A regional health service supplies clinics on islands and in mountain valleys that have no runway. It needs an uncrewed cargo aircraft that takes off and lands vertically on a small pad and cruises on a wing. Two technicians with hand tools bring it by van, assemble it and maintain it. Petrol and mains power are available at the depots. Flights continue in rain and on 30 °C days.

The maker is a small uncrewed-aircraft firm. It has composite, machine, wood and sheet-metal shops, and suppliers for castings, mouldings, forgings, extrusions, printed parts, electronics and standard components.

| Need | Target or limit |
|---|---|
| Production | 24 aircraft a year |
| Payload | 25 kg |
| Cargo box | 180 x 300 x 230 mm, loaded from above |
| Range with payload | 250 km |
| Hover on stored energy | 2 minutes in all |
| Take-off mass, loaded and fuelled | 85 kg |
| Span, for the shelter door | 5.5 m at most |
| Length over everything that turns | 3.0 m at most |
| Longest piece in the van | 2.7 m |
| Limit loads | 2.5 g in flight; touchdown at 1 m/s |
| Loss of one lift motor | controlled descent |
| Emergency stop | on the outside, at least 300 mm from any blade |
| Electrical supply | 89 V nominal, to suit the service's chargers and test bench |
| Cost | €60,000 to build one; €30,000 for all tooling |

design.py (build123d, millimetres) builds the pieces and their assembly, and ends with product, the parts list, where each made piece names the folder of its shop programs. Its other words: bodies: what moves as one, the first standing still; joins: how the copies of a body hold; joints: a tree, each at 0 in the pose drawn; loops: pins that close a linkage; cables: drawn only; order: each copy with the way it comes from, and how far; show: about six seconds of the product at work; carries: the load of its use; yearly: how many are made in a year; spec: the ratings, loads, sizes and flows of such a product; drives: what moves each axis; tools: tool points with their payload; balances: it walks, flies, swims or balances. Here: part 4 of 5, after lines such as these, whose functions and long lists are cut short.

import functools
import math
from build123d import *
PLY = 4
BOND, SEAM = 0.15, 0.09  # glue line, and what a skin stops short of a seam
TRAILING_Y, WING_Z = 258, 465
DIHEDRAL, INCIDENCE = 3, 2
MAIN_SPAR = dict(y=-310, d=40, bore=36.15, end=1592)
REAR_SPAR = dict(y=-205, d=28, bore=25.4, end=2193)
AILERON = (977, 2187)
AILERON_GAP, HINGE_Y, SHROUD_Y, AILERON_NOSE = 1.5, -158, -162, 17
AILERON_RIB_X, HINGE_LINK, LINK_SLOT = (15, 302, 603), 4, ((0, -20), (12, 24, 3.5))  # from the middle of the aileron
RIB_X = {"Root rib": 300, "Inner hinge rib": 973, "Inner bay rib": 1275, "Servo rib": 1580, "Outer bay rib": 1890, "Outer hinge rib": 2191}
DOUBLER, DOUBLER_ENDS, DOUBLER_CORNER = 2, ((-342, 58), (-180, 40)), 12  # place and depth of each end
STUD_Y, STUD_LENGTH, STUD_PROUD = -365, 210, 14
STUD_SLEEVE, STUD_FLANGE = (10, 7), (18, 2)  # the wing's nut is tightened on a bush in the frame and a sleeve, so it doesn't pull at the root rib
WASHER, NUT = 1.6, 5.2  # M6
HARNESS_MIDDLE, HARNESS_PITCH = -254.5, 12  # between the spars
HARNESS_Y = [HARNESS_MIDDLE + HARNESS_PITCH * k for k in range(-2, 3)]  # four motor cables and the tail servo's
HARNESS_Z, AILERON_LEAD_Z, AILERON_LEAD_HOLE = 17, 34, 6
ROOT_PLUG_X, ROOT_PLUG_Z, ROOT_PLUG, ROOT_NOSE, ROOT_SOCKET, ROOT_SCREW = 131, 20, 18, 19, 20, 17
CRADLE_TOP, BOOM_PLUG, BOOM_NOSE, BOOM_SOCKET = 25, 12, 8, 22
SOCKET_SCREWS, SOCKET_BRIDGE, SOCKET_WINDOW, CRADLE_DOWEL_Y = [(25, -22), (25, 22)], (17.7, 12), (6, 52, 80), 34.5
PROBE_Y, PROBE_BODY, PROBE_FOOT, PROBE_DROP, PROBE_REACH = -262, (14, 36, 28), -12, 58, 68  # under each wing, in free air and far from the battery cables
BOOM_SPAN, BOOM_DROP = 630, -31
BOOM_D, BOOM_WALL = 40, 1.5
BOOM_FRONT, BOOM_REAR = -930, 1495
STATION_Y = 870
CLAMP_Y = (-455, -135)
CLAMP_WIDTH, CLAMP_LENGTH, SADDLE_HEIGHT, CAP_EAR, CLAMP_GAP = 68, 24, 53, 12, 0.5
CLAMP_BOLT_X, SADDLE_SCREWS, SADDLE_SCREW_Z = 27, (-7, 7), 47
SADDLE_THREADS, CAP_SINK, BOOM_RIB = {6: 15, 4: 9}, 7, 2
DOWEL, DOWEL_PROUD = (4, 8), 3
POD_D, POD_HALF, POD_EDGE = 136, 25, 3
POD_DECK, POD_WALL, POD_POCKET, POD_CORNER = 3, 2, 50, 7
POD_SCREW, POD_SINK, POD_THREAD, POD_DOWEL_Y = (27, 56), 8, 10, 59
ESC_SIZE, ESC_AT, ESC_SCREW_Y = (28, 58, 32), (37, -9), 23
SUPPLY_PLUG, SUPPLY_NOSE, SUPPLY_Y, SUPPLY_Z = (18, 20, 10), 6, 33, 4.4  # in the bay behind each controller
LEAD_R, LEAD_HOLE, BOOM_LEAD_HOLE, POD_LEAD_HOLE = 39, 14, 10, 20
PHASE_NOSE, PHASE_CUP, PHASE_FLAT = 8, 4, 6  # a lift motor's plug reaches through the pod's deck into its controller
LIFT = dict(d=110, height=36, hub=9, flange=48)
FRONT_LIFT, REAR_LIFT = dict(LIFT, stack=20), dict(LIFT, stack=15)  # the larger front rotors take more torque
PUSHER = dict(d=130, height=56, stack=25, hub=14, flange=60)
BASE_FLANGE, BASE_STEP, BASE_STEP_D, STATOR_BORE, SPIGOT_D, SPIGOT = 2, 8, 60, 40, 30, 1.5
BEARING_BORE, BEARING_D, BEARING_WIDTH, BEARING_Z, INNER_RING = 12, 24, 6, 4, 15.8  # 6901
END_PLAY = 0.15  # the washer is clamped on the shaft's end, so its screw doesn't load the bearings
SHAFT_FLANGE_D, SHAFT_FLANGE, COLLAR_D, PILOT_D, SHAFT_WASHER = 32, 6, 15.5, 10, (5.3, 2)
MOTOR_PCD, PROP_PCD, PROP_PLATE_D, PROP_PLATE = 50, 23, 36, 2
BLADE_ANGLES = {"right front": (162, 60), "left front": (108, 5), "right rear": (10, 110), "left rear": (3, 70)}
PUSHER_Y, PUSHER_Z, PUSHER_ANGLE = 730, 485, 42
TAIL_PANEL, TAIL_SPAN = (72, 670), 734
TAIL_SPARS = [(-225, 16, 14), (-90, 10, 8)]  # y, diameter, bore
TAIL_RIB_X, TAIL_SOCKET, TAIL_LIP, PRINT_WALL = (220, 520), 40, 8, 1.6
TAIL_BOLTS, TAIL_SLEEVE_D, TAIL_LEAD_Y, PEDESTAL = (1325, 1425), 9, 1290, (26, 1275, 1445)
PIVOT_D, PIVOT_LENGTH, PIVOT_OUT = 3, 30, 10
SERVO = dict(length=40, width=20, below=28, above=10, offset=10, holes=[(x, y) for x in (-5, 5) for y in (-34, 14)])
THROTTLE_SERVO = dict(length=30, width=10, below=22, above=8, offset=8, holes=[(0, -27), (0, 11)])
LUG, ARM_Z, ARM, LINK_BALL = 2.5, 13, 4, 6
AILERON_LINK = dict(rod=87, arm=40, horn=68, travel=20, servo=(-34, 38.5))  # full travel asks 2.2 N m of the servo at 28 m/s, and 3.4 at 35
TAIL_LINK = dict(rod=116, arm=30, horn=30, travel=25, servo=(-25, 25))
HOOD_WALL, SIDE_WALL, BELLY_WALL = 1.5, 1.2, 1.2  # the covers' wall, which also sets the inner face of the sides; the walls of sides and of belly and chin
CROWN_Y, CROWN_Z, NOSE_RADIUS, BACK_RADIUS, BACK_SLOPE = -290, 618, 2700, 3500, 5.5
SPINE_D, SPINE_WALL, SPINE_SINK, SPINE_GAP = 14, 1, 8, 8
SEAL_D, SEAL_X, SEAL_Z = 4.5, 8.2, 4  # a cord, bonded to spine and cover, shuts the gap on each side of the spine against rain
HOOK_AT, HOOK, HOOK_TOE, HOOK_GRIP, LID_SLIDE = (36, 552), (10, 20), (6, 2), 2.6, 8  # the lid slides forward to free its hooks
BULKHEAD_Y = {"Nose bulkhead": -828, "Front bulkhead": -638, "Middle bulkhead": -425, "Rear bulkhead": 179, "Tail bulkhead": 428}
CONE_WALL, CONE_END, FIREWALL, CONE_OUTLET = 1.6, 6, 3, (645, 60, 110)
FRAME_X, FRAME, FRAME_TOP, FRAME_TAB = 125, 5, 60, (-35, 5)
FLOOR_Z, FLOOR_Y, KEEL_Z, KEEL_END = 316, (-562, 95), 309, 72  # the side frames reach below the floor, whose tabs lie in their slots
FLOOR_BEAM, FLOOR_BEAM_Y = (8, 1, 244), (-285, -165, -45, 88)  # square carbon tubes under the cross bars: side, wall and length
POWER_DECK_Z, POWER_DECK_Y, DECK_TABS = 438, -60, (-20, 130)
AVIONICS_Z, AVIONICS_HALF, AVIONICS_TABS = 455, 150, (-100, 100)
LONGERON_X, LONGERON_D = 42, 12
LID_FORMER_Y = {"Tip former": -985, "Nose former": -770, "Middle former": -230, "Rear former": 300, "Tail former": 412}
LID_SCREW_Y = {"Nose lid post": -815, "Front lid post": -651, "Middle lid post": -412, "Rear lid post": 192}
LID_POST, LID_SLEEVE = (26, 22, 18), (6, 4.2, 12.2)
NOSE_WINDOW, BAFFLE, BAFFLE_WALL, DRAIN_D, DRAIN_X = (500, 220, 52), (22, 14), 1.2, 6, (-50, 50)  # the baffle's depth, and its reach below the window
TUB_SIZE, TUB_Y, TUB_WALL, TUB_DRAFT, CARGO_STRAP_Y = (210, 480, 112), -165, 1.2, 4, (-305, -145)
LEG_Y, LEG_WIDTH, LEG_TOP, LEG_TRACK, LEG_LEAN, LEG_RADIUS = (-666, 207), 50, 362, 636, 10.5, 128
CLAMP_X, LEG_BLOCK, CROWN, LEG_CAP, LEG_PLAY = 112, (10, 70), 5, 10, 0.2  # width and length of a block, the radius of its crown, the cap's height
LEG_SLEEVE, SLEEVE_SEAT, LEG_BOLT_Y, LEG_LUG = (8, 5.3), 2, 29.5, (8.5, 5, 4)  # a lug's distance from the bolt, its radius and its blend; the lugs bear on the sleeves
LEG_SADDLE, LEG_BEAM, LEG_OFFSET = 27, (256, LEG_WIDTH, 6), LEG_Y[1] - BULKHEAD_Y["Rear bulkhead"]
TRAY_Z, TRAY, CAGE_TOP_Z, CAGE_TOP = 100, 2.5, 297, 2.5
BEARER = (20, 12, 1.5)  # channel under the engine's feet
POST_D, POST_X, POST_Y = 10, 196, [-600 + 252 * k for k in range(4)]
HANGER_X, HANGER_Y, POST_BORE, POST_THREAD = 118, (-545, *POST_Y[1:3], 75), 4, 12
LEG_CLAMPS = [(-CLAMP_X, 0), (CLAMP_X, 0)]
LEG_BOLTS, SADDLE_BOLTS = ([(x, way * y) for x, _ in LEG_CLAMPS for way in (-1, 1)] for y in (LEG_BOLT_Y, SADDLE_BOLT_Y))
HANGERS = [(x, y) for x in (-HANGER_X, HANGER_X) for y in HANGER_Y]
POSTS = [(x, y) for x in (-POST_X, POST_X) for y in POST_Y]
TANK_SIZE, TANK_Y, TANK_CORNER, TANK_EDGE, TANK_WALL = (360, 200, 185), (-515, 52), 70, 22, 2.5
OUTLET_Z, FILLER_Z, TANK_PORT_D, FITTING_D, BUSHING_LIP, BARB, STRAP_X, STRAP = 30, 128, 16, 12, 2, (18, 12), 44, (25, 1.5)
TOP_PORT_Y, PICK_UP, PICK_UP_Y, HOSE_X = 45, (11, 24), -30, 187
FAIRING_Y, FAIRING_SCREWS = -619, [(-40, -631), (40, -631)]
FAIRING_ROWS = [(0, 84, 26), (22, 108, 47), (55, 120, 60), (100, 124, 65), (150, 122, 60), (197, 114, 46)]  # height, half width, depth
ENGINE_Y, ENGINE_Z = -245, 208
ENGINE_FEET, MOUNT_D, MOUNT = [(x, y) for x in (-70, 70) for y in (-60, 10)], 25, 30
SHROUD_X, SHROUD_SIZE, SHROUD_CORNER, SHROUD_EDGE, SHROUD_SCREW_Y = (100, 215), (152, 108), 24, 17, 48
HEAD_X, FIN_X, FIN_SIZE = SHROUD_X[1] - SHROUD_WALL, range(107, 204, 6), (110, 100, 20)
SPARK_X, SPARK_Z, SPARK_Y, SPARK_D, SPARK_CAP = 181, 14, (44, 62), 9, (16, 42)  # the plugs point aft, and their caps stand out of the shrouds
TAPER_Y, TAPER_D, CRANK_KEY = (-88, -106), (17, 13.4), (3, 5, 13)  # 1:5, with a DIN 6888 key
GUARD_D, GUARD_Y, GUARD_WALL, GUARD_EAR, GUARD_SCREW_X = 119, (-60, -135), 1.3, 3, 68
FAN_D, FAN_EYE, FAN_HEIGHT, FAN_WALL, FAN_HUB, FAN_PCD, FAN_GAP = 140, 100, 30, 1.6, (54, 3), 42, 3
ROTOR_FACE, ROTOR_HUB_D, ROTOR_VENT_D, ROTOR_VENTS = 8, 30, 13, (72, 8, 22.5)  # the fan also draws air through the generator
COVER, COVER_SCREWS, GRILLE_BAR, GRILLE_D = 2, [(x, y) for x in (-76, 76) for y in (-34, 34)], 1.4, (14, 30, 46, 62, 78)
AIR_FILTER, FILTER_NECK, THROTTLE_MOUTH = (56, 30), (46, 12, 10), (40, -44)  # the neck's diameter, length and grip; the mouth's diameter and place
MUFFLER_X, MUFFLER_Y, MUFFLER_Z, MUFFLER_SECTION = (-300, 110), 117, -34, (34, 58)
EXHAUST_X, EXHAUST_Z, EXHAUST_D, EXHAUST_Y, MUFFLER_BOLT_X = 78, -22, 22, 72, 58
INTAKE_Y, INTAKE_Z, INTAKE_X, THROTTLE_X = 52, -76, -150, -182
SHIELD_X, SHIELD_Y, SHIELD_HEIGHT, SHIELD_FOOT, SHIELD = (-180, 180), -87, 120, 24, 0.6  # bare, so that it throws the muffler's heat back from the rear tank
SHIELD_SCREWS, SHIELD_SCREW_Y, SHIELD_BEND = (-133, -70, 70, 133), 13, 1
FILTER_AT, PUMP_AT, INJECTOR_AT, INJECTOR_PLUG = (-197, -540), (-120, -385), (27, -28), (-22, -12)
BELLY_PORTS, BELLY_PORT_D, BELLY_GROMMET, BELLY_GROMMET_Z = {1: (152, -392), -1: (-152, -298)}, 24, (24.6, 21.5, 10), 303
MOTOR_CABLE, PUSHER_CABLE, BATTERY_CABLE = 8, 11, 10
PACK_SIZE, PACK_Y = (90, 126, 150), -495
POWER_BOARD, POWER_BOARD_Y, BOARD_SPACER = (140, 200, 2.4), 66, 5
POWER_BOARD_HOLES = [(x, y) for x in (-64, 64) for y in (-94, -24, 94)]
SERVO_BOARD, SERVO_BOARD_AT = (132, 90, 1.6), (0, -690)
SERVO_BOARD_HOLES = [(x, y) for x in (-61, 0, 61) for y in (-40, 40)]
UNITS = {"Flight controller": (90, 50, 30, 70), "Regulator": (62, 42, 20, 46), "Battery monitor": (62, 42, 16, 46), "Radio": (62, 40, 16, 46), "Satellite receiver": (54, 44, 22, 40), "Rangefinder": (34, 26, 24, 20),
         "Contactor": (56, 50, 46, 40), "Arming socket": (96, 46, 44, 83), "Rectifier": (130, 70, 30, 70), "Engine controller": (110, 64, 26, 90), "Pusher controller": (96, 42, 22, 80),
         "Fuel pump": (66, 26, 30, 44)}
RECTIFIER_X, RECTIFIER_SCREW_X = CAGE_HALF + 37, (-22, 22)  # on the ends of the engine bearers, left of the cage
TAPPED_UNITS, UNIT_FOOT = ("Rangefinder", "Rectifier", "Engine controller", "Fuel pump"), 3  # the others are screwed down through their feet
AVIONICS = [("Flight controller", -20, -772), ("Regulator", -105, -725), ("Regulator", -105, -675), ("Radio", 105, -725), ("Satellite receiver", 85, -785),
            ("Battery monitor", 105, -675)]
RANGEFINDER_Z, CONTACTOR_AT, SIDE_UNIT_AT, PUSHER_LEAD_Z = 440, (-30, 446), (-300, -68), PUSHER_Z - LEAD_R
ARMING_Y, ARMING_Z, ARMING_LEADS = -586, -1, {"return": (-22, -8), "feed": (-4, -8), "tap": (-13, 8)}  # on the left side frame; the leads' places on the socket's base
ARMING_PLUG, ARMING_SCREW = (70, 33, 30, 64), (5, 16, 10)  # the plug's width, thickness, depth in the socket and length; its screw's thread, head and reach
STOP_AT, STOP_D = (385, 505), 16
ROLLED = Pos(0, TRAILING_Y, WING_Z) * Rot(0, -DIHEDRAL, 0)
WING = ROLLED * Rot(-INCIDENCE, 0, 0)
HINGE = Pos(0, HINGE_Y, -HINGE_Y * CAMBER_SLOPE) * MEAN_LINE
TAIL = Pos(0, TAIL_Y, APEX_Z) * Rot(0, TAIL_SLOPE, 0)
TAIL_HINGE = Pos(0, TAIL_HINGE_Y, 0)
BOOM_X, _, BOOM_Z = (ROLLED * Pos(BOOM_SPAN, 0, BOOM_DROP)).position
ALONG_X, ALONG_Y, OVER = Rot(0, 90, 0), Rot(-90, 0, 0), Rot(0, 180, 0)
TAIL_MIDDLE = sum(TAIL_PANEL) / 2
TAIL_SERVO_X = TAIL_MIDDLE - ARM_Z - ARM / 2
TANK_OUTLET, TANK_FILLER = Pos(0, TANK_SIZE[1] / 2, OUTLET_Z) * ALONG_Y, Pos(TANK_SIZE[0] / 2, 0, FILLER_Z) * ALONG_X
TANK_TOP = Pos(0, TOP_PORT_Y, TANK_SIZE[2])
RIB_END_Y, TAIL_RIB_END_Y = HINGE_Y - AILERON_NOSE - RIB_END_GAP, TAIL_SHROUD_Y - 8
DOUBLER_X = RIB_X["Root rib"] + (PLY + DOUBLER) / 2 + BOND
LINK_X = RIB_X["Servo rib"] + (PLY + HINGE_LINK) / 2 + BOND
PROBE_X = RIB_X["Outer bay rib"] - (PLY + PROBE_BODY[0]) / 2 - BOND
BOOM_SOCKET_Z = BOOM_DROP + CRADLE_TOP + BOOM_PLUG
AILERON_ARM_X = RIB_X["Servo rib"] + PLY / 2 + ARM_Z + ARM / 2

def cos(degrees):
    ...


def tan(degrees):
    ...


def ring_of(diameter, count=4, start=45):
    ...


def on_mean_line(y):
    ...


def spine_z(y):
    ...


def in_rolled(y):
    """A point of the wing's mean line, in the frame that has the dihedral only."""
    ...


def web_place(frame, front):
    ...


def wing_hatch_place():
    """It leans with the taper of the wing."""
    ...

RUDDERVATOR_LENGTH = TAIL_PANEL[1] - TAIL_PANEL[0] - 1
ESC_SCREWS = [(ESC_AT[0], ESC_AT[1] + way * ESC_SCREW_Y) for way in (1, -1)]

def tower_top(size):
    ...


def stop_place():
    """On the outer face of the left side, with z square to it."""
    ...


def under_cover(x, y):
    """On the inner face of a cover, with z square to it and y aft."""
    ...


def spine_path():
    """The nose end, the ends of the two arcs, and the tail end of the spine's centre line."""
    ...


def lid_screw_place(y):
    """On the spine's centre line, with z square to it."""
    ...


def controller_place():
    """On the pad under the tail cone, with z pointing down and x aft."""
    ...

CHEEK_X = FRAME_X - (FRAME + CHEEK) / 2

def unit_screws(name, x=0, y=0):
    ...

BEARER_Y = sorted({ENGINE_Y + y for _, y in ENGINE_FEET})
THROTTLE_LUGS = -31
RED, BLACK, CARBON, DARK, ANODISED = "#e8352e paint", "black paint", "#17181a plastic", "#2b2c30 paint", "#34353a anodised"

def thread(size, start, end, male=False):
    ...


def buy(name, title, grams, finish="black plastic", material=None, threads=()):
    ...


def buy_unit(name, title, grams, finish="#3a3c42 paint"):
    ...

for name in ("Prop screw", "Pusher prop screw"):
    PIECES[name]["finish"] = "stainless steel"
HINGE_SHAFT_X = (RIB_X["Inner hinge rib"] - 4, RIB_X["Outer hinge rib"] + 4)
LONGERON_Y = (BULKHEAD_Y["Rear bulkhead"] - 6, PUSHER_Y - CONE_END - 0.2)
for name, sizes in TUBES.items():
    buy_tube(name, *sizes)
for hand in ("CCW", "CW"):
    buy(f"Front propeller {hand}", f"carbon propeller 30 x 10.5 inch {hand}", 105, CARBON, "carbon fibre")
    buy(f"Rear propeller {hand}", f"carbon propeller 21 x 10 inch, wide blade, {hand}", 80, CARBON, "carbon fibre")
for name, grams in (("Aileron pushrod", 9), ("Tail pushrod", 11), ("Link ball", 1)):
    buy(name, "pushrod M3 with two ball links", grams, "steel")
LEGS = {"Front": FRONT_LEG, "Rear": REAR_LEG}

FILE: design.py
buy("Belly grommet", f"cable grommet sleeve for a {BELLY_PORT_D} mm hole", 1.4, "black rubber", "rubber NBR")
buy("Tail connector", "round blind-mate plug, 4 poles 8 A, keyed", 2)
buy("Tail socket", "round blind-mate socket, 4 poles 8 A, keyed", 2)
buy("Spark plug cap", "shielded spark plug cap with its lead", 22, "black rubber", "silicone")
buy("Tank bushing", f"fuel tank bushing for a {TANK_PORT_D} mm hole", 1, "black rubber", "rubber NBR")
buy("Board spacer", f"nylon spacer 6 x 3.2 x {BOARD_SPACER}", 0.2, "white plastic", "PA6")
ENGINE_TITLE, GENERATOR_TITLE, THROTTLE_BODY = "two-stroke flat twin petrol engine 70 cm3, 5 kW at 7500 rpm", "frameless magnet motor 89 V 5 kW, as starter-generator", "throttle body 22 mm with injector"
buy("Engine", ENGINE_TITLE, 2570, "#77797d paint", "aluminium A356",
    [*[thread(6, (x, y, TRAY_Z + MOUNT - ENGINE_Z), (x, y, TRAY_Z + MOUNT - ENGINE_Z + 12)) for x, y in ENGINE_FEET],
     *[thread(5, (x, EXHAUST_Y, EXHAUST_Z), (x, EXHAUST_Y - 12, EXHAUST_Z)) for x in (-MUFFLER_BOLT_X, MUFFLER_BOLT_X)],
     *[thread(4, (x, GUARD_Y[0], 0), (x, GUARD_Y[0] + 10, 0)) for x in (-GUARD_SCREW_X, GUARD_SCREW_X)],
     *[thread(4, (hand * HEAD_X, y, 0), (hand * (HEAD_X - 12), y, 0)) for hand in (1, -1) for y in (-SHROUD_SCREW_Y, SHROUD_SCREW_Y)]])
buy("Crankshaft", ENGINE_TITLE, 270, "steel", threads=[thread(6, (0, -106, 0), (0, -88, 0))])
buy("Crank key", "Woodruff key DIN 6888 {} x {}".format(*CRANK_KEY), 1, "steel", "steel C45")
buy("Generator stator", GENERATOR_TITLE, 800, "copper")
buy("Generator rotor", GENERATOR_TITLE, 600, DARK, threads=[thread(4, (x, y, ROTOR_FACE), (x, y, 0)) for x, y in ring_of(FAN_PCD)])
buy("Muffler", "twin-inlet canister muffler with tailpipe, for 70 cm3", 420, "aluminium", "aluminium 6061-T6")
buy("Throttle body", THROTTLE_BODY, 150, "aluminium",
    threads=[thread(4, (INJECTOR_AT[0], 21, 0), (INJECTOR_AT[0], 12, 0)), *[thread(3, (y, THROTTLE_LUGS, 0), (y, THROTTLE_LUGS + 10, 0)) for _, y in THROTTLE_SERVO["holes"]]])
buy("Throttle spindle", THROTTLE_BODY, 10, "brass")
buy("Air filter", f"oiled foam air filter, 15 l/s, with a rubber neck for {THROTTLE_MOUTH[0]} mm", 28, "#c4bcba rubber", "rubber NBR")
buy("Filter clip", "worm-drive hose clip 32 to 50 mm", 14, "stainless steel", "stainless steel 304")
buy("Crank washer", "washer 6.4 x 22 x 2", 5, "steel")
buy("Engine mount", f"bonded rubber bobbin {MOUNT_D} x {MOUNT}, M6 stud and M6 thread", 35, "black rubber", threads=[thread(6, (0, 0, MOUNT), (0, 0, MOUNT + 10), True), thread(6, (0, 0, 0), (0, 0, 10))])
buy("Fuel outlet", "push-in tank outlet with elbow for 3 mm hose and level sensor", 13, "brass")
buy("Fuel elbow", "push-in tank fitting with elbow for 3 mm hose", 10, "brass")
buy("Fuel pick-up", "weighted felt fuel pick-up for 3 mm hose", 10, "brass")
buy("Filler coupling", "push-in self-sealing fuel filler coupling", 15, "aluminium")
buy("Fuel filter", "fuel filter 10 micron with water trap", 45, "#b97a3c plastic", "PA6", [thread(3, (0, 0, 0), (0, 0, 8))])
for name in ("Tank strap", "Battery strap", "Cargo strap"):
    buy(name, "hook-and-loop strap 25 mm", 14, "black fabric", "fabric")
buy("Battery", "lithium polymer pack 44.4 V 12 Ah 25 C, 50 C for 10 s, with protection, thermistor and balance lead", 3350, "#24364f plastic")
buy("Wing socket", "blind-mate power and signal socket, 8 x 90 A and 18 x 8 A, keyed", 50)
buy("Wing plug", "blind-mate power and signal plug, 8 x 90 A and 18 x 8 A, keyed", 35)
buy("Boom socket", "angled blind-mate power and signal socket, 8 x 90 A and 12 x 8 A, keyed", 50)
buy("Boom connector", "blind-mate power and signal plug, 8 x 90 A and 12 x 8 A, keyed", 26)
buy("Arming plug", "two-pole arming loop plug 150 V 300 A, 600 A for 10 s, with a 35 mm2 loop", 115, "red plastic")
buy("Arming screw", f"captive knurled thumb screw M{ARMING_SCREW[0]} with a locking patch", 18, "stainless steel", "stainless steel 304",
    [thread(ARMING_SCREW[0], (0, 0, -ARMING_PLUG[3] + 2), (0, 0, -ARMING_PLUG[3] - ARMING_SCREW[2]), True)])
buy("Stop button", f"sealed latching stop button for a {STOP_D} mm hole", 14, "red plastic", threads=[{**thread(6, (0, 0, 0), (0, 0, -12), True), "d": STOP_D}])
buy("Button nut", f"panel nut M{STOP_D} x 1", 2, threads=[{**thread(6, (0, 0, 0), (0, 0, 3)), "d": STOP_D}])
buy("Pitot tube", "pitot-static probe with air-data sensor and compass, CAN with terminator, 8.4 V", 32, "aluminium")
buy_unit("Flight controller", "autopilot with three damped inertial units, barometer, 14 PWM outputs, two CAN ports and a relay, 8.4 V 5 W", 110)
buy_unit("Regulator", "DC-DC regulator 150 V to 8.4 V 20 A with ideal-diode output", 100)
buy_unit("Battery monitor", "battery monitor and balancer for 24 cells, with inputs for two thermistors and a current sensor, isolated CAN, 8.4 V 1 W", 55)
buy_unit("Radio", "telemetry and command radio with antenna and a kill relay, 8.4 V 4 W", 55)
buy_unit("Satellite receiver", "dual satellite receiver with patch antennas, 8.4 V 1 W", 60)
buy_unit("Rangefinder", "laser rangefinder 8.4 V 1 W", 20)
buy_unit("Contactor", "bistable contactor 150 V 300 A with precharge and current sensor, two coils 6 V 8 ohm for pulses of 30 ms", 260, "black plastic")
ARMING_FLOOR = UNITS["Arming socket"][2] - ARMING_PLUG[2]
buy("Arming socket", "two-pole arming socket 150 V 300 A with a main fuse and a 5 A tap fuse that break 20 kA", 185,
    threads=[thread(ARMING_SCREW[0], (0, 0, ARMING_FLOOR), (0, 0, ARMING_FLOOR - ARMING_SCREW[2] - 2))])
buy_unit("Rectifier", "starter-generator controller and rectifier 150 V 60 A, sealed and finned, with over-voltage cut-off and charge limit by CAN", 480)
buy_unit("Engine controller", "engine controller with ignition, injection and kill input, 8.4 V 25 W", 220)
buy_unit("Pusher controller", "potted and finned brushless motor controller 150 V 100 A, isolated PWM input", 230)
buy_unit("Fuel pump", "fuel pump 3 bar with regulator, 8.4 V 8 W", 95)


# ================================================================ places, joins and order of assembly
PLACES, BODIES, JOINS, JOINTS, LOOPS, DRIVES, ORDER, CABLES = {}, {"frame": []}, [], [], [], [], [], []
UP, DOWN, FORWARD, AFT, OUT, IN = (0, 0, 1), (0, 0, -1), (0, -1, 0), (0, 1, 0), (1, 0, 0), (-1, 0, 0)
HANDS = {1: "left", -1: "right"}


def pointing(place, way=UP):
    return (Location((0, 0, 0), place.orientation) * Pos(way)).position


def handed(vector, hand):
    x, y, z = Vector(vector)
    return [round(hand * x, 6), round(y, 6), round(z, 6)]


def on_side(place, hand):
    """A place of the left side, or its mirror image."""
    if hand > 0:
        return place
    return Location(Plane(handed(place.position, -1), x_dir=handed(-pointing(place, OUT), -1), z_dir=handed(pointing(place), -1)))


class Stage:
    """One sub-assembly: it places copies, and notes the steps in which they go in."""

    def __init__(self, name=None, hand=1):
        self.name, self.hand, self.steps = name, hand, []

    def place(self, piece, place, body="frame"):
        PLACES.setdefault(piece, []).append(on_side(place, self.hand))
        copy = f"{piece}-{len(PLACES[piece])}"
        BODIES.setdefault(body, []).append(copy)
        return copy

    def step(self, copies, way=None, travel=0, **more):
        self.steps.append({"put": copies, **({"from": handed(way, self.hand), "travel": travel} if way is not None else {}), **more})

    def put(self, piece, places, way=UP, travel=60, body="frame", to=(), how="glue", **more):
        """Copies that come in along a direction of their own frame; `to` lists what they are joined to."""
        several = isinstance(places, list)
        places = places if several else [places]
        copies = [self.place(piece, place, body) for place in places]
        self.step(copies, pointing(places[0], way) if self.steps and not more else None, travel, **more)
        JOINS.extend([copy, other, how] for copy in copies for other in to)
        return copies if several else copies[0]

    def take(self, stage, way=None, travel=0, **more):
        ORDER.append({"group": stage.name, "steps": stage.steps})
        self.step(["@" + stage.name], way, travel, **more)


def around(place, spots, z=0, turn=Rot()):
    return [place * Pos(x, y, z) * turn for x, y in spots]


def hinge(name, place, hand=1, on="frame", way=UP, **more):
    JOINTS.append({"name": name, "type": "hinge", "on": on, "moves": name, "at": handed(place.position, hand), "axis": handed(pointing(place, way) * hand, hand), **more})


def drive(joint, fixed, moving, rated, peak, speed):
    DRIVES.append({"joint": joint, "by": [fixed, moving], "rated": rated, "peak": peak, "speed": speed, "brake": False})


def screw_down(stage, screw, place, spots, height, plate, thickness=PLY):
    """Screws from above, into T-nuts under a plywood plate whose face is at the place."""
    stage.put("T-nut M3", around(place, spots, -thickness, OVER), UP, 20, to=[plate], how="press")  # held by its prongs
    stage.put(screw, around(place, spots, height), UP, 60)


def mount_unit(stage, name, place, plate, thickness=PLY):
    stage.put(name, place, UP, 60)
    screw_down(stage, "Tray screw" if thickness == PLY else "Unit screw", place, unit_screws(name), UNIT_FOOT, plate, thickness)


def mount_tapped_unit(stage, name, place, thickness, screw, way=UP):
    stage.put(name, place, way, 60)
    stage.put(screw, around(place, unit_screws(name), -thickness, OVER), UP, 20)


def lock(stage, place, travel):
    """A washer and a lock nut on a wing stud."""
    stage.put("Washer M6", place, UP, travel)
    stage.put("Lock nut M6", place * Pos(0, 0, WASHER), UP, travel)


def build_motor(joint, kind, kit, size, place, angle):
    """The upper bearing is pressed on the shaft and the lower one last, each by its inner ring; the outer rings slide into the base."""
    motor, spindle, rotor, top = Stage(joint + " motor"), Stage(joint + " shaft"), place * Rot(0, 0, angle), tower_top(size)
    base = motor.put(kind + " base", place)
    if size is PUSHER:
        motor.put("Pusher bush", place * Pos(LEAD_R, 0, BASE_FLANGE), UP, 40, to=[base], how="press")
    else:
        motor.put("Phase plug", place * Pos(LEAD_R, 0, 0), DOWN, 20, to=[base])
    fixed = motor.put(kit + " stator", place, UP, 60, to=[base])
    shaft = spindle.put(kind + " shaft", rotor, body=joint)

    def fit_bearing(stage, z):
        outer, inner = stage.place("Bearing outer ring", place * Pos(0, 0, z)), stage.place("Bearing inner ring", place * Pos(0, 0, z), joint)
        stage.step([outer, inner], pointing(place, DOWN), top)
        JOINS.extend([[outer, base, "glue"], [shaft, inner, "press"]])
    fit_bearing(spindle, top - BEARING_WIDTH)
    motor.take(spindle, pointing(place), 70)
    fit_bearing(motor, BEARING_Z)
    washer = rotor * Pos(0, 0, BEARING_Z - END_PLAY - SHAFT_WASHER[1])
    motor.put("Shaft washer", washer, DOWN, 20, joint)
    motor.put("Button screw M5", washer * OVER, UP, 25, joint)
    cup = Stage(joint + " bell")
    bell = cup.put(kind + " bell", rotor, body=joint)
    moving = cup.put(kit + " magnet ring", rotor * Pos(0, 0, top - 1 - size["stack"]), DOWN, 60, joint, [bell])
    motor.take(cup, pointing(place), 80)
    hinge(joint, place)
    return motor, fixed, moving


def fit_propeller(stage, joint, piece, size, rotor, screw, flipped=False):
    seat = rotor * Pos(0, 0, size["height"])
    stage.put(piece, seat * Pos(0, 0, size["hub"] / 2) * (OVER if flipped else Rot()), DOWN if flipped else UP, 60, joint)
    stage.put("Propeller plate", seat * Pos(0, 0, size["hub"]), UP, 20, joint)
    stage.put(screw, around(seat, ring_of(PROP_PCD), size["hub"] + PROP_PLATE), UP, 35, joint)


SPINS, ROTORS = {}, []
# place, motor kit and its sizes, rated and peak torque, and rpm; a hover asks 5.4 N m at 4400 rpm in front, and 4.2 N m at 6300 rpm behind
STATIONS = {"front": (-STATION_Y, "Front lift", FRONT_LIFT, 6, 10.5, 5600), "rear": (STATION_Y, "Lift", REAR_LIFT, 4.5, 8, 8000)}


def build_boom(hand):
    axis = Pos(hand * BOOM_X, 0, BOOM_Z)
    stage = Stage(HANDS[hand] + " boom")
    boom = stage.put("Boom", axis)
    stage.put("Pod plug", axis * Pos(0, -STATION_Y, 0), FORWARD, 40, to=[boom])
    stage.put("Boom plug", axis * Pos(0, BOOM_REAR, 0) * ALONG_Y, UP, 40, to=[boom], how="press")
    for y in HARNESS_Y:
        stage.put("Lead bush", axis * Pos(0, TRAILING_Y + y, BOOM_D / 2), UP, 20, to=[boom], how="press")
    under_wing = on_side(ROLLED * Pos(BOOM_SPAN, HARNESS_MIDDLE, BOOM_DROP), hand) * Rot(0, 0, 90 - 90 * hand)
    holder = Stage(HANDS[hand] + " cradle")
    cradle = holder.put("Plug cradle", under_wing, to=[boom])
    holder.put("Pod dowel", under_wing * Pos(0, CRADLE_DOWEL_Y, CRADLE_TOP - DOWEL[1]), DOWN, 20, to=[cradle])
    stage.take(holder, pointing(under_wing), 30)
    stage.put("Boom connector", under_wing * Pos(0, 0, CRADLE_TOP + BOOM_PLUG), UP, 20, to=[cradle])
    stage.put("Tail socket", axis * Pos(0, TAIL_LEAD_Y, 0), UP, 20, to=[boom])
    for way in (1, -1):
        stage.put("Pod grommet", [axis * Pos(way * BOOM_D / 2, y + SUPPLY_Y, 0) * Rot(0, way * 90, 0) for y in (-STATION_Y, STATION_Y)], UP, 20, to=[boom], how="press")
    for end, (y, kit, size, rated, peak, speed) in STATIONS.items():
        station = f"{HANDS[hand]} {end}"
        pods = {"upper": axis * Pos(0, y, 0), "lower": axis * Pos(0, y, 0) * OVER}
        for (level, pod), angle, facing in zip(pods.items(), BLADE_ANGLES[station], (1, -1)):
            joint, deck = f"{station} {level} rotor", pod * Pos(0, 0, POD_HALF)
            half = Stage(f"{station} {level} pod")
            shell = half.put("Pod half", pod)
            half.put("Pod dowel", deck * Pos(0, POD_DOWEL_Y, -DOWEL[1]), UP, 20, to=[shell], how="press")
            controller = half.put("Lift controller", deck * Pos(*ESC_AT, -POD_DECK), DOWN, 50)
            half.put("Controller screw", around(deck, ESC_SCREWS), UP, 20)
            half.put("Supply plug", pod * Pos(ESC_AT[0], ESC_AT[1] + ESC_SIZE[1] / 2, SUPPLY_Z), to=[controller], how="press",  # its contacts grip it
                     path=[handed(pointing(pod, way), 1) for way in ((0, SUPPLY_NOSE + 0.5, 0), (0, 0, -30))])
            motor, fixed, moving = build_motor(joint, "Lift", kit, size, deck, facing * angle)
            half.take(motor, pointing(pod), 30)
            half.put("Motor screw", around(deck, ring_of(MOTOR_PCD), -POD_DECK, OVER), UP, 45)
            stage.take(half, pointing(pod), 80)
            JOINS.append([shell, boom, "clamp"])
            drive(joint, fixed, moving, rated, peak, 6 * speed)
            anticlockwise = hand * y * facing > 0
            SPINS[joint] = facing * (1 if anticlockwise else -1)
            ROTORS.append((joint, f"{end.title()} propeller {'CCW' if anticlockwise else 'CW'}", LIFT, deck * Rot(0, 0, facing * angle), "Prop screw", facing < 0))
            cable(MOTOR_CABLE, [point(deck, LEAD_R, 0, z) for z in (BASE_FLANGE - PHASE_CUP, tower_top(size) - size["stack"] - 2.5)], "yellow rubber")
        for pod in pods.values():
            stage.put("Pod screw", around(pod, [POD_SCREW, (POD_SCREW[0], -POD_SCREW[1])], POD_HALF - POD_SINK), UP, 40)
    return stage, boom


def fit_servo(stage, name, hinge_place, link, arm_piece):
    """The servo lies ahead of the hinge with its output along the span; hinge_place is on the hinge, in the plane of its lugs."""
    output = hinge_place * Pos(0, -link["rod"], 0)
    case_place = output * Location(Plane((0, 0, 0), x_dir=DOWN, z_dir=OUT))
    case = stage.put("Servo case", case_place, UP, 60)
    stage.put("Servo screw", around(case_place, SERVO["holes"], LUG), UP, 20)
    stage.put("Lock nut M3", around(case_place, SERVO["holes"], -PLY, OVER), UP, 40)
    joint = name + " servo"
    arm = stage.put(arm_piece, case_place * Rot(0, 0, -90), UP, 20, joint)
    drive(joint, case, arm, 3, 5, 400)
    return output


def fit_linkage(stage, name, hinge_place, link, horn_piece, surface):
    """Arm, pushrod and horn form a four-bar linkage; hinge_place is on the hinge, in the plane of the arm."""
    hand = stage.hand
    stage.put(horn_piece, hinge_place, DOWN, 40, name, [surface])
    eyes = [hinge_place * Pos(0, y, -drop) * ALONG_X for y, drop in ((-link["rod"], link["arm"]), (0, link["horn"]))]
    middle, bodies, slant = ARM / 2 + LINK_BALL / 2, (name + " servo", name), math.degrees(math.atan2(link["arm"] - link["horn"], link["rod"]))
    balls = [stage.place("Link ball", eye * Pos(0, 0, middle), body) for eye, body in zip(eyes, bodies)]
    pushrod = stage.place(horn_piece.replace("horn", "pushrod"), eyes[0] * Pos(0, 0, middle) * Rot(0, 0, slant), name + " pushrod")
    stage.step([pushrod, *balls], pointing(hinge_place, DOWN), 40)
    for eye, body in zip(eyes, bodies):
        stage.put("Link screw", eye * Pos(0, 0, ARM / 2 + LINK_BALL), UP, 25, body)
        stage.put("Lock nut M3", eye * Pos(0, 0, -ARM / 2) * OVER, UP, 15, body)
    hinge(name, hinge_place, hand, way=OUT, range=[-link["travel"], link["travel"]])
    hinge(name + " servo", hinge_place * Pos(0, -link["rod"], 0), hand, way=OUT, range=list(link["servo"]))
    hinge(name + " pushrod", eyes[0] * Pos(0, 0, middle), hand, name + " servo")
    LOOPS.append({"between": [name + " pushrod", name], "at": handed((eyes[1] * Pos(0, 0, middle)).position, hand), "axis": JOINTS[-1]["axis"]})


def build_wing(hand):
    side, name = HANDS[hand].title(), HANDS[hand] + " aileron"
    wing, at = Stage(HANDS[hand] + " wing", hand), lambda x, y=0: WING * Pos(x, *on_mean_line(y))
    spars = [wing.put(piece, at(FRAME_X + FRAME / 2, spar["y"]) * ALONG_X, UP, 2200) for piece, spar in (("Main spar", MAIN_SPAR), ("Rear spar", REAR_SPAR))]
    slide_on = lambda piece, x: wing.put(piece, at(x), OUT, 2250 - x, to=spars if x < MAIN_SPAR["end"] else spars[1:])
    bridge = wing.put("Plug bridge", ROLLED * Pos(ROOT_PLUG_X + ROOT_PLUG / 2, 0, 0), IN, 40, to=spars)
    wing.put("Wing plug", ROOT_PLUG_AT, UP, 40, to=[bridge])
    ribs = [slide_on("Root rib", RIB_X["Root rib"])]
    doubler = slide_on("Root doubler", DOUBLER_X)
    JOINS.append([doubler, ribs[0], "glue"])
    wing.put("Rib grommet", ROLLED * Pos(DOUBLER_X + DOUBLER / 2, HARNESS_MIDDLE, AILERON_LEAD_Z) * ALONG_X, UP, 20, to=[doubler, ribs[0]], how="press")
    stud = at(RIB_X["Root rib"], STUD_Y) * ALONG_X
    wing.put("Wing stud", stud * Pos(0, 0, STUD_PROUD), UP, 230)
    lock(wing, stud * Pos(0, 0, PLY / 2), 20)
    inboard = stud * Pos(0, 0, -PLY / 2) * OVER
    wing.put("Washer M6", inboard, UP, 210)
    nut = wing.put("Nut M6", inboard * Pos(0, 0, WASHER), UP, 210)
    wing.put("Stud sleeve", inboard * Pos(0, 0, WASHER + NUT), UP, 210, to=[nut])
    ribs.append(slide_on("Inner boom rib", BOOM_SPAN - (CLAMP_WIDTH + BOOM_RIB) / 2))
    seat, socket = Stage(HANDS[hand] + " socket bridge", hand), ROLLED * Pos(BOOM_SPAN, HARNESS_MIDDLE, BOOM_SOCKET_Z)
    bridge = seat.put("Socket bridge", ROLLED * Pos(BOOM_SPAN + SOCKET_SCREWS[0][0], 0, 0), to=spars)
    seat.put("Insert M3", around(socket, SOCKET_SCREWS, UNIT_FOOT, OVER), UP, 20, to=[bridge], how="press")  # melted in
    wing.take(seat, pointing(ROLLED, OUT), 1600)
    ribs.append(slide_on("Outer boom rib", BOOM_SPAN + (CLAMP_WIDTH + BOOM_RIB) / 2))
    JOINS.append([bridge, ribs[-1], "glue"])
    for rib, way in zip(ribs[1:], (-1, 1)):
        wing.put("Rib grommet", ROLLED * Pos(BOOM_SPAN + way * (CLAMP_WIDTH / 2 + BOOM_RIB), HARNESS_MIDDLE, AILERON_LEAD_Z) * Rot(0, way * 90, 0), UP, 20, to=[rib], how="press")
    clamps = [ROLLED * Pos(BOOM_SPAN, y, BOOM_DROP) for y in CLAMP_Y]
    saddles = wing.put("Boom saddle", clamps, DOWN, 90)
    for way in (1, -1):
        wing.put("Motor screw", [clamp * Pos(way * (CLAMP_WIDTH / 2 + BOOM_RIB), y, SADDLE_SCREW_Z) * Rot(0, way * 90, 0) for clamp in clamps for y in SADDLE_SCREWS], UP, 20)
    wing.put("Pod dowel", clamps[hand < 0] * Pos(0, 0, BOOM_D / 2 - DOWEL_PROUD), DOWN, 20, to=[saddles[hand < 0]], how="press")
    ribs.append(slide_on("Inner hinge rib", RIB_X["Inner hinge rib"]))
    wing.put("Hinge bush", at(RIB_X["Inner hinge rib"] + PLY / 2, HINGE_Y) * ALONG_X, UP, 20, to=ribs[-1:])
    ribs += [slide_on(piece, RIB_X[piece]) for piece in ("Inner bay rib", "Servo rib")]
    fit_servo(wing, name, WING * Pos(RIB_X["Servo rib"] + PLY / 2, 0, 0) * HINGE, AILERON_LINK, "Aileron servo arm")

    aileron, along = Stage(name, hand), lambda x: WING * Pos(x, 0, 0) * HINGE
    shaft = aileron.put("Hinge shaft", along(HINGE_SHAFT_X[0]) * ALONG_X, body=name)
    aileron.put("Hinge link", along(LINK_X), OUT, 650, to=[ribs[-1], spars[1]])
    formers = [aileron.put("Aileron rib", along(sum(AILERON) / 2 + way * x), (way, 0, 0), 650 - x, name, [shaft]) for way in (-1, 1) for x in AILERON_RIB_X]
    upper = aileron.put("Aileron skin", along(sum(AILERON) / 2), UP, 40, name, formers)
    lower = aileron.put("Aileron skin", along(sum(AILERON) / 2) * OVER, UP, 40, name, [*formers, upper])
    wing.take(aileron, pointing(WING, OUT), 1300)
    ribs.append(slide_on("Outer bay rib", RIB_X["Outer bay rib"]))
    end_rib = Stage(HANDS[hand] + " tip rib", hand)
    ribs.append(end_rib.put("Outer hinge rib", at(RIB_X["Outer hinge rib"]), to=spars[1:]))
    end_rib.put("Hinge bush", at(RIB_X["Outer hinge rib"] - PLY / 2, HINGE_Y) * Rot(0, -90, 0), UP, 20, to=ribs[-1:])
    wing.take(end_rib, pointing(WING, OUT), 30)
    webs = [wing.put(piece, web_place(WING, RIB_END_Y), UP, 60, to=ends) for piece, ends in (("Inner web", ribs[3:6]), ("Outer web", ribs[6:]))]
    skin = wing.put(side + " upper skin", WING, UP, 120, to=[*ribs, *webs])
    skin = wing.put(side + " lower skin", WING, DOWN, 120, to=[*ribs, *webs, skin])
    wing.put("Pitot tube", WING * Pos(PROBE_X, PROBE_Y, 0), DOWN, 50, to=[ribs[6]])
    wing.put("Boom socket", socket * Rot(0, 0, 90 - 90 * hand), DOWN, 60)
    wing.put("Tray screw", around(socket, SOCKET_SCREWS, 0, OVER), UP, 40)
    wing.put("Wing hatch", wing_hatch_place(), DOWN, 50, to=[skin])  # on a rim of double-sided tape
    fit_linkage(wing, name, along(AILERON_ARM_X), AILERON_LINK, "Aileron horn", lower)
    return wing, saddles


def build_tail():
    tail = Stage("tail")
    apex = tail.put("Tail apex", Pos(TAIL.position))
    for hand, side in HANDS.items():
        tail.hand, name, at = hand, side + " ruddervator", lambda x: TAIL * Pos(x, 0, 0)
        spars = [tail.put(piece, at(TAIL_PANEL[0] - TAIL_SOCKET) * Pos(0, y, 0) * ALONG_X, UP, 80, to=[apex]) for piece, (y, _, _) in zip(("Tail main spar", "Tail rear spar"), TAIL_SPARS)]
        slide_on = lambda piece, x: tail.put(piece, at(x), OUT, 740 - x, to=spars)
        ribs = [slide_on("Tail rib", TAIL_RIB_X[0]), slide_on("Tail servo rib", TAIL_SERVO_X - PLY / 2)]
        fit_servo(tail, name, at(TAIL_SERVO_X) * TAIL_HINGE, TAIL_LINK, "Tail servo arm")
        ribs.append(slide_on("Tail rib", TAIL_RIB_X[1]))
        ribs.append(tail.put("Tail web", web_place(TAIL, TAIL_RIB_END_Y), IN, 20, to=[*ribs, apex]))
        flap, middle = Stage(name, hand), at(TAIL_MIDDLE) * TAIL_HINGE
        surface = flap.put("Ruddervator", middle, body=name)
        for end in (1, -1):
            flap.put("Pivot pin", middle * Rot(0, end * 90, 0) * Pos(0, 0, RUDDERVATOR_LENGTH / 2 + PIVOT_OUT - PIVOT_LENGTH), UP, 40, name, [surface])
        tail.take(flap, pointing(TAIL, OUT), 700)
        foot = Stage(side + " tail root", hand)
        root = foot.put(side.title() + " tail root", TAIL, to=spars)
        foot.put("Insert M5", [Pos(BOOM_X, y, BOOM_Z + BOOM_D / 2 + 0.5) * OVER for y in TAIL_BOLTS], UP, 40, to=[root], how="press")  # melted in
        foot.put("Tail connector", Pos(BOOM_X, TAIL_LEAD_Y, BOOM_Z), DOWN, 40, to=[root])
        tail.take(foot, pointing(TAIL, OUT), 80)
        skin = tail.put("Tail upper skin", at(TAIL_MIDDLE), UP, 50, to=[*ribs, apex, root])
        skin = tail.put("Tail lower skin", at(TAIL_MIDDLE) * OVER, UP, 60, to=[*ribs, apex, root, skin])
        tail.put("Tail hatch", at(TAIL_MIDDLE), DOWN, 40, to=[skin])  # on a rim of double-sided tape
        fit_linkage(tail, name, middle, TAIL_LINK, "Tail horn", surface)
    return tail

def build_power_pack():
    """The tray with engine, generator and tanks; it comes off the cage's posts as one."""
    cage, floor, engine_at = Stage("power pack"), Pos(0, 0, TRAY_Z), Pos(0, ENGINE_Y, ENGINE_Z)
    under = lambda spots: around(floor, spots, -TRAY, OVER)
    tray = cage.put("Cage tray", floor * Pos(0, 0, -TRAY))
    mount_tapped_unit(cage, "Fuel pump", floor * Pos(*PUMP_AT), TRAY, "Tray screw")

    unit, ahead = Stage("engine"), lambda y: engine_at * Pos(0, y, 0) * Rot(90, 0, 0)
    crank = unit.place("Crankshaft", engine_at, "crankshaft")
    engine = unit.place("Engine", engine_at)
    unit.step([engine, crank])
    fixed = unit.put("Generator stator", ahead(-60), UP, 70, to=[engine], how="press")  # shrunk on and keyed
    unit.put("Crank key", engine_at, UP, 20, "crankshaft")
    moving = unit.put("Generator rotor", ahead(TAPER_Y[0]), UP, 70, "crankshaft")
    unit.put("Crank washer", ahead(TAPER_Y[1] - 0.5), UP, 20, "crankshaft")
    unit.put("Mount screw", ahead(TAPER_Y[1] - 2.5), UP, 20, "crankshaft")
    hinge("crankshaft", ahead(0))
    drive("crankshaft", fixed, moving, 6.4, 8, 6 * 7500)  # the generator drives it only to start; then the pistons drive the generator
    guard = unit.put("Generator guard", ahead(GUARD_Y[0]), UP, 70)
    unit.put("Button screw M4", around(ahead(GUARD_Y[0]), [(-GUARD_SCREW_X, 0), (GUARD_SCREW_X, 0)], GUARD_EAR), UP, 90)
    fan = ahead(TAPER_Y[0] - ROTOR_FACE)
    unit.put("Cooling fan", fan, UP, 50, "crankshaft")
    unit.put("Button screw M4", around(fan, ring_of(FAN_PCD), FAN_HUB[1]), UP, 60, "crankshaft")
    unit.put("Insert M4", around(ahead(GUARD_Y[1]), COVER_SCREWS), UP, 20, to=[guard], how="press")  # melted in
    unit.put("Fan cover", ahead(GUARD_Y[1]), UP, 20)
    unit.put("Button screw M4", around(ahead(GUARD_Y[1]), COVER_SCREWS, COVER), UP, 20)
    for hand, turn in ((1, engine_at), (-1, engine_at * OVER)):
        cowl = Stage(HANDS[hand] + " shroud")
        cowl.put("Shroud cap", turn, OUT, 20, to=[cowl.put(HANDS[hand].title() + " engine shroud", engine_at)], how="weld")
        unit.take(cowl, (hand, 0, 0), 140)
        unit.put("Button screw M4", [turn * Pos(SHROUD_X[1], y, 0) * ALONG_X for y in (-SHROUD_SCREW_Y, SHROUD_SCREW_Y)], UP, 30)
        unit.put("Spark plug cap", engine_at * Pos(hand * SPARK_X, SPARK_Y[0], SPARK_Z) * ALONG_Y, UP, 40, to=[engine], how="press")
    intake, spindle_at = Stage("throttle body"), engine_at * Pos(THROTTLE_X, INTAKE_Y, INTAKE_Z)
    body = intake.place("Throttle body", spindle_at)
    spindle = intake.place("Throttle spindle", spindle_at, "throttle")
    intake.step([body, spindle])
    lugs = spindle_at * Pos(0, THROTTLE_LUGS - LUG, 0) * Location(Plane((0, 0, 0), x_dir=UP, z_dir=AFT))
    case, output = intake.place("Throttle servo case", lugs), intake.place("Throttle servo output", lugs, "throttle")
    intake.step([case, output], FORWARD, 40)
    JOINS.append([output, spindle, "press"])  # a square drive
    intake.put("Unit screw", around(lugs, THROTTLE_SERVO["holes"], 0, OVER), UP, 40)
    hinge("throttle", spindle_at, way=AFT, range=[-40, 40])
    drive("throttle", case, output, 0.5, 0.8, 400)
    unit.take(intake, IN, 90)
    unit.put("Button screw M4", spindle_at * Pos(INJECTOR_AT[0], 22, 0) * ALONG_Y, UP, 20)
    mouth = spindle_at * Pos(THROTTLE_MOUTH[1], 0, 0) * Rot(0, -90, 0)
    cleaner = Stage("air filter")
    cup = cleaner.put("Air filter", mouth, to=[body], how="press")
    cleaner.put("Filter clip", mouth * Pos(0, 0, -FILTER_NECK[2] / 2), DOWN, 20, to=[cup], how="clamp")
    unit.take(cleaner, IN, 30)
    unit.put("Muffler", engine_at, AFT, 60)
    unit.put("Muffler bolt", [engine_at * Pos(x, MUFFLER_Y + MUFFLER_SECTION[0] / 2, EXHAUST_Z) * ALONG_Y for x in (-MUFFLER_BOLT_X, MUFFLER_BOLT_X)], UP, 80)
    feet = [(x, y + ENGINE_Y) for x, y in ENGINE_FEET]
    unit.put("Engine mount", around(floor, feet), DOWN, 30)
    cage.take(unit, UP, 60)
    cage.put("Engine bearer", around(floor, [(0, y) for y in BEARER_Y], -TRAY, Rot(180, 0, 0)), UP, 30)
    cage.put("Mount screw", around(floor, feet, -TRAY - BEARER[2], OVER), UP, 30)
    ends = [(x, y) for x in (-POST_X, POST_X) for y in BEARER_Y]
    cage.put("Unit screw", around(floor, ends), UP, 14)
    cage.put("Lock nut M3", around(floor, ends, -TRAY - BEARER[2], OVER), UP, 20)
    mount_tapped_unit(cage, "Rectifier", RECTIFIER_AT, BEARER[2], "Tray screw", FORWARD)

    cage.put("Heat shield", floor * Pos(0, SHIELD_Y, 0), UP, 200)
    shield_screws = [(x, SHIELD_Y + SHIELD_SCREW_Y) for x in SHIELD_SCREWS]
    cage.put("Tray screw", under(shield_screws), UP, 20)
    cage.put("Lock nut M3", around(floor, shield_screws, SHIELD), UP, 130)
    for y, turn, outlet in zip(TANK_Y, (0, 180), ("Fuel elbow", "Fuel outlet")):
        tank_at, vessel = floor * Pos(0, y, 0) * Rot(0, 0, turn), Stage(f"tank at {y}")
        tank = vessel.put("Fuel tank", tank_at)
        vessel.put("Fuel pick-up", tank_at * Pos(0, PICK_UP_Y, TANK_WALL + PICK_UP[0] / 2) * ALONG_Y, to=[tank], how="rests",
                   path=[handed(pointing(tank_at, way), 1) for way in ((0, 0, OUTLET_Z - TANK_WALL - PICK_UP[0] / 2), (0, TANK_SIZE[1], 0))])
        barbs_left = Rot(0, 0, turn)
        for piece, port in ((outlet, tank_at * TANK_OUTLET * barbs_left), ("Fuel elbow", tank_at * TANK_TOP * barbs_left), ("Filler coupling", tank_at * TANK_FILLER)):
            bushing = vessel.put("Tank bushing", port, UP, 30, to=[tank], how="press")
            vessel.put(piece, port, UP, 30, to=[bushing], how="press")
        cage.take(vessel, UP, 220)
        straps = cage.put("Tank strap", around(tank_at, [(-STRAP_X, 0), (STRAP_X, 0)], -TRAY), to=[tank], how="tie", in_place="tied")
        JOINS.extend([strap, tray, "glue"] for strap in straps)  # on a bonded hook-and-loop pad
    cage.put("Fuel filter", floor * Pos(*FILTER_AT), UP, 220)
    cage.put("Tray screw", under([FILTER_AT]), UP, 20)
    return cage


def build_cage():
    cage, floor, roof = Stage("cage"), Pos(0, 0, TRAY_Z), Pos(0, 0, CAGE_TOP_Z)
    cage.put("Cage top", roof)
    cage.put("Cage post", around(floor, POSTS), DOWN, 30)
    cage.put("Button screw M5", around(roof, POSTS, CAGE_TOP), UP, 20)
    nose = Stage("nose fairing")
    fairing = nose.put("Nose fairing", floor * Pos(0, FAIRING_Y, 0))
    for z, turn in ((0, OVER), (FAIRING_ROWS[-1][0], Rot())):
        nose.put("Insert M4", around(floor, FAIRING_SCREWS, z, turn), UP, 20, to=[fairing], how="press")  # melted in
    cage.take(nose, FORWARD, 80)
    cage.put("Button screw M4", around(roof, FAIRING_SCREWS, CAGE_TOP), UP, 20)
    return cage


def fit_board(stage, piece, place, holes, thickness, deck):
    stage.put("Board spacer", around(place, holes), UP, 20)
    stage.put(piece, place * Pos(0, 0, BOARD_SPACER), UP, 60)
    screw_down(stage, "Servo screw", place, holes, BOARD_SPACER + thickness, deck)


def on_bulkhead(name, face, x, z):
    """A place on the rear (1) or front (-1) face of a bulkhead, with z pointing away from it."""
    return Pos(x, BULKHEAD_Y[name] + face * PLY / 2, z) * Rot(-90 * face, 0, 0)


def fit_lid_post(stage, piece, way, plate):
    y = LID_SCREW_Y[piece]
    seat = stage.put(piece, Pos(0, y, spine_z(y)), way, 30, to=[plate])
    stage.put("Insert M4", lid_screw_place(y) * Pos(0, 0, -SPINE_D / 2 - 0.5), UP, 40, to=[seat], how="press")  # melted in


def cheek_place(name, face):
    return ROLLED * Pos(CHEEK_X, BULKHEAD_Y[name] - TRAILING_Y, 0) * Rot(0, 0, 90 - 90 * face)


LEG_BULKHEADS = {"Front bulkhead": -1, "Rear bulkhead": 1}
PUSHER_AT = Pos(0, PUSHER_Y, PUSHER_Z) * Location(Plane((0, 0, 0), x_dir=DOWN, z_dir=AFT))
ROOT_PLUG_AT = ROLLED * Pos(ROOT_PLUG_X, HARNESS_MIDDLE, ROOT_PLUG_Z) * Rot(0, -90, 0)
SOCKET_AT = ROOT_PLUG_AT * Pos(0, 0, ROOT_PLUG_X - FRAME_X + FRAME / 2)
STUD_AT = WING * Pos(FRAME_X - FRAME / 2, *on_mean_line(STUD_Y)) * Rot(0, -90, 0)
SIDE_UNIT, ARMING_AT = (ROLLED * Pos(FRAME_X + FRAME / 2, y - TRAILING_Y, z) * Location(Plane((0, 0, 0), x_dir=AFT, z_dir=OUT)) for y, z in (SIDE_UNIT_AT, (ARMING_Y, ARMING_Z)))
RECTIFIER_AT = Pos(RECTIFIER_X, sum(BEARER_Y) / 2, TRAY_Z - TRAY) * Rot(0, 0, 90)


def build_aircraft():
    main, bay, power = Stage(), Stage("cargo floor"), Stage("power deck")
    floor_top = Pos(0, 0, FLOOR_Z + PLY)
    floor = bay.put("Floor", Pos(0, 0, FLOOR_Z))
    bay.put("Floor beam", [Pos(0, y, FLOOR_Z - BOND - FLOOR_BEAM[0] / 2) for y in FLOOR_BEAM_Y], DOWN, 20, to=[floor])
    bay.put("T-nut M6", around(floor_top, [spot for spot in HANGERS if spot[1] != HANGER_Y[0]]), UP, 20, to=[floor], how="press")  # held by its prongs
    tub = bay.put("Cargo tub", floor_top * Pos(0, TUB_Y, 0), UP, 30, to=[floor])
    deck = power.put("Power deck", Pos(0, 0, POWER_DECK_Z))
    fit_board(power, "Power board", Pos(0, POWER_BOARD_Y, POWER_DECK_Z + PLY), POWER_BOARD_HOLES, POWER_BOARD[2], deck)

    joiners, frames, cheeks = [], [], {name: [] for name in LEG_BULKHEADS}
    for main.hand in HANDS:
        panel = Stage(HANDS[main.hand] + " frame", main.hand)
        frames.append(panel.put("Side frame", ROLLED * Pos(FRAME_X, 0, 0), to=[deck, floor]))
        if main.hand < 0:
            mount_tapped_unit(panel, "Engine controller", SIDE_UNIT, FRAME, "Servo screw")
        panel.put("T-nut M3", around(SOCKET_AT, [(-ROOT_SCREW, 0), (ROOT_SCREW, 0)], -FRAME, OVER), UP, 20, to=frames[-1:], how="press")  # held by its prongs
        panel.put("Wing socket", SOCKET_AT, UP, 40)
        panel.put("Unit screw", around(SOCKET_AT, [(-ROOT_SCREW, 0), (ROOT_SCREW, 0)], UNIT_FOOT), UP, 40)
        panel.put("Stud bush", STUD_AT, UP, 20, to=frames[-1:])
        if main.hand > 0:
            main.take(panel)
            for piece, spar in (("Main joiner", MAIN_SPAR), ("Rear joiner", REAR_SPAR)):
                y, z = in_rolled(spar["y"])
                joiners.append(main.place(piece, Pos(0, TRAILING_Y + y, WING_Z + z / cos(DIHEDRAL))))
                main.step(joiners[-1:], pointing(ROLLED, IN), 700)
            main.take(power, pointing(ROLLED, IN), 300)
            main.take(bay, pointing(ROLLED, IN), 300)
        else:
            main.take(panel, pointing(ROLLED, OUT), 700)
    main.hand = 1
    JOINS.extend([joiner, frame, "glue"] for joiner in joiners for frame in frames)
    ribs = [main.put("Middle bulkhead", Pos(0, BULKHEAD_Y["Middle bulkhead"], 0), FORWARD, 260, to=[*frames, floor])]
    fit_lid_post(main, "Middle lid post", AFT, ribs[0])
    mount_unit(main, "Arming socket", ARMING_AT, frames[0], FRAME)
    for main.hand, frame in zip(HANDS, frames):
        for name, face in LEG_BULKHEADS.items():
            cheeks[name].append(main.put("Leg cheek", cheek_place(name, face), (-face, 0, 0), 20, to=[frame]))
    main.hand = 1
    main.put("T-nut M6", around(floor_top, [spot for spot in HANGERS if spot[1] == HANGER_Y[0]]), UP, 20, to=[floor], how="press")  # held by its prongs
    for (name, face), post, y in zip(LEG_BULKHEADS.items(), ("Front lid post", "Rear lid post"), LEG_Y):
        stage = Stage(name.lower())
        plate = stage.put(name, Pos(0, BULKHEAD_Y[name], 0), to=[*frames, *cheeks[name]])
        fit_lid_post(stage, post, (0, face, 0), plate)
        if face < 0:
            mount_unit(stage, "Contactor", on_bulkhead(name, 1, *CONTACTOR_AT), plate)
        main.take(stage, (0, face, 0), 120)
        main.put("Leg beam", Pos(0, y, LEG_TOP + LEG_SADDLE), OUT, 280, to=cheeks[name])
        main.put("Leg saddle", around(Pos(0, y, 0), LEG_CLAMPS, LEG_TOP, OVER), UP, 40)
        main.put("Saddle screw", around(Pos(0, y, 0), SADDLE_BOLTS, LEG_TOP + LEG_SADDLE + LEG_BEAM[2]), UP, 40)
        ribs.append(plate)

    avionics, shelf = Stage("avionics"), Pos(0, 0, AVIONICS_Z + PLY)
    tray = avionics.put("Avionics deck", Pos(0, 0, AVIONICS_Z), to=ribs[1:2])
    for name, x, y in AVIONICS:
        mount_unit(avionics, name, shelf * Pos(x, y, 0), tray)
    fit_board(avionics, "Servo board", shelf * Pos(*SERVO_BOARD_AT), SERVO_BOARD_HOLES, SERVO_BOARD[2], tray)
    main.take(avionics, FORWARD, 80)
    nose = Stage("nose bulkhead")
    nose_plate = nose.put("Nose bulkhead", Pos(0, BULKHEAD_Y["Nose bulkhead"], 0), to=[tray])
    mount_tapped_unit(nose, "Rangefinder", on_bulkhead("Nose bulkhead", 1, 0, RANGEFINDER_Z), PLY, "Unit screw")
    fit_lid_post(nose, "Nose lid post", AFT, nose_plate)
    nose.put("Rain baffle", on_bulkhead("Nose bulkhead", -1, 0, NOSE_WINDOW[0]) * Pos(0, 0, BOND), UP, 30, to=[nose_plate])
    main.take(nose, FORWARD, 60)
    longerons = main.put("Longeron", [Pos(x, LONGERON_Y[0], PUSHER_Z) * ALONG_Y for x in (-LONGERON_X, LONGERON_X)], UP, 80, to=ribs[2:])
    tail_plate = main.put("Tail bulkhead", Pos(0, BULKHEAD_Y["Tail bulkhead"], 0), AFT, 360, to=longerons)
    ribs += [nose_plate, tail_plate]

    cone = Stage("tail cone")
    shell = cone.put("Tail cone", Pos(), to=[tail_plate, *longerons])
    cone.put("Firewall sleeve", around(PUSHER_AT, ring_of(MOTOR_PCD), -CONE_END), UP, 20, to=[shell])
    motor, fixed, moving = build_motor("pusher", "Pusher", "Pusher", PUSHER, PUSHER_AT, 90 - PUSHER_ANGLE)
    drive("pusher", fixed, moving, 6, 10, 6 * 5500)
    cone.take(motor, AFT, 30)
    cone.put("Firewall plate", PUSHER_AT * Pos(0, 0, -CONE_END - FIREWALL), DOWN, 320)
    cone.put("Firewall screw", around(PUSHER_AT, ring_of(MOTOR_PCD), -CONE_END - FIREWALL, OVER), UP, 320)
    cone.put("Insert M3", around(controller_place(), unit_screws("Pusher controller")), UP, 20, to=[shell], how="press")  # melted in
    cone.put("Pusher controller", controller_place(), UP, 30)
    cone.put("Tray screw", around(controller_place(), unit_screws("Pusher controller"), UNIT_FOOT), UP, 60)
    main.take(cone, AFT, 320)
    belly = main.put("Belly", Pos(), DOWN, 200, to=ribs[1:])
    main.put("Belly grommet", around(Pos(), BELLY_PORTS.values(), BELLY_GROMMET_Z), DOWN, 30, to=[belly], how="press")
    main.put("Chin", Pos(), FORWARD, 220, to=[nose_plate])
    for (end, thickness), y in zip(LEGS.items(), LEG_Y):
        under = Pos(0, y, LEG_TOP - thickness - LEG_PLAY)
        main.put(end + " leg bow", Pos(0, y, 0), DOWN, 60)
        main.put(end + " leg sleeve", around(under, LEG_BOLTS, -SLEEVE_SEAT), DOWN, 30)
        main.put("Leg cap", around(under, LEG_CLAMPS), DOWN, 30)
        main.put("Leg bolt", around(under, LEG_BOLTS, -LEG_CAP, OVER), UP, 40)
    main.put("Spacer", around(Pos(), HANGERS, CAGE_TOP_Z + CAGE_TOP), DOWN, 40)
    main.take(build_cage(), DOWN, 80)
    main.put("Cage bolt", around(Pos(), HANGERS, CAGE_TOP_Z, OVER), UP, 240)
    main.take(build_power_pack(), DOWN, 220)
    main.put("Button screw M5", around(Pos(), POSTS, TRAY_Z - TRAY, OVER), UP, 20)
    main.put("Button screw M4", around(Pos(), FAIRING_SCREWS, TRAY_Z - TRAY, OVER), UP, 20)
    flank = Stage("left side")
    skin = flank.put("Left side", Pos(), to=[*ribs, shell])
    flank.put("Stop button", stop_place(), UP, 40, to=[skin])  # bedded in sealant
    flank.put("Button nut", stop_place() * Pos(0, 0, -SIDE_WALL - 0.08) * OVER, UP, 40)
    main.take(flank, pointing(ROLLED, OUT), 700)
    main.hand = -1
    main.put("Right side", Pos(), pointing(ROLLED, OUT), 700, to=[*ribs, shell])

    for hand in HANDS:
        main.hand = hand
        wing, saddles = build_wing(hand)
        main.take(wing, pointing(ROLLED, OUT), 700)
        lock(main, STUD_AT * Pos(0, 0, STUD_FLANGE[1]), 30)
        stage, boom = build_boom(hand)
        main.take(stage, pointing(ROLLED, DOWN), 300)
        clamps = [ROLLED * Pos(BOOM_SPAN, y, BOOM_DROP) for y in CLAMP_Y]
        caps = main.put("Boom cap", clamps, DOWN, 60)
        main.put("Clamp bolt", [clamp * Pos(x, 0, -CAP_EAR) * OVER for clamp in clamps for x in (-CLAMP_BOLT_X, CLAMP_BOLT_X)], UP, 50)
        JOINS.extend([piece, boom, "clamp"] for piece in saddles + caps)
    main.hand = 1
    main.take(build_tail(), UP, 100)
    for main.hand in HANDS:
        main.put("Saddle washer", [Pos(BOOM_X, y, BOOM_Z) for y in TAIL_BOLTS], DOWN, 30)
        main.put("Tail bolt", [Pos(BOOM_X, y, BOOM_Z - BOOM_D / 2 - 2) * OVER for y in TAIL_BOLTS], UP, 80)
    main.hand = 1
    packs = [main.put("Battery", floor_top * Pos(hand * PACK_SIZE[0] / 2, PACK_Y, 0), UP, 330) for hand in HANDS]
    for piece, y, load in (("Battery strap", PACK_Y, packs), *[("Cargo strap", y, [tub]) for y in CARGO_STRAP_Y]):
        strap = main.put(piece, Pos(0, y, FLOOR_Z) * Rot(0, 0, 90), to=load, how="tie", in_place="tied")
        JOINS.append([strap, floor, "glue"])  # through two slots, on a bonded hook-and-loop pad

    lid = Stage("lid")
    spine = lid.put("Spine", Pos())
    nose_end, behind_it, *_ = spine_path()
    lid.put("Spine plug", Location(Plane(nose_end, z_dir=nose_end - behind_it)), UP, 20, to=[spine], how="press")
    for y in LID_SCREW_Y.values():
        lid.put("Lid sleeve", lid_screw_place(y) * Pos(0, 0, SPINE_D / 2 - LID_SLEEVE[2]), UP, 20, to=[spine])
    seals = [lid.put("Lid seal", Pos(hand * SEAL_X, 0, 0), (hand, 0, 0), 20, to=[spine]) for hand in HANDS]
    formers = [lid.put(name, lid_screw_place(y), DOWN, 40, to=[spine]) for name, y in LID_FORMER_Y.items()]
    for (hand, side), seal in zip(HANDS.items(), seals):
        lip = lid.put(side.title() + " cover lip", Pos(), (hand, 0, 0), 30)
        cover = lid.put(side.title() + " cover", Pos(), UP, 150, to=[*formers, lip, seal])
        lid.put("Lid hook", on_side(under_cover(*HOOK_AT), hand), DOWN, 20, to=[cover])
    main.take(lid, path=[handed((0, -LID_SLIDE, LID_SLIDE * tan(BACK_SLOPE + 1)), 1), [0, 0, 150]])
    for y in LID_SCREW_Y.values():
        main.put("Lid screw", lid_screw_place(y) * Pos(0, 0, SPINE_D / 2), UP, 40)
    for rotor in ROTORS:
        fit_propeller(main, *rotor)
    fit_propeller(main, "pusher", "Pusher propeller", PUSHER, PUSHER_AT * Rot(0, 0, 90 - PUSHER_ANGLE), "Pusher prop screw", flipped=True)
    main.put("Arming plug", ARMING_AT * Pos(0, 0, ARMING_FLOOR), UP, 80)
    main.put("Arming screw", ARMING_AT * Pos(0, 0, ARMING_FLOOR + ARMING_PLUG[3]), UP, 80)
    ORDER.extend(main.steps)
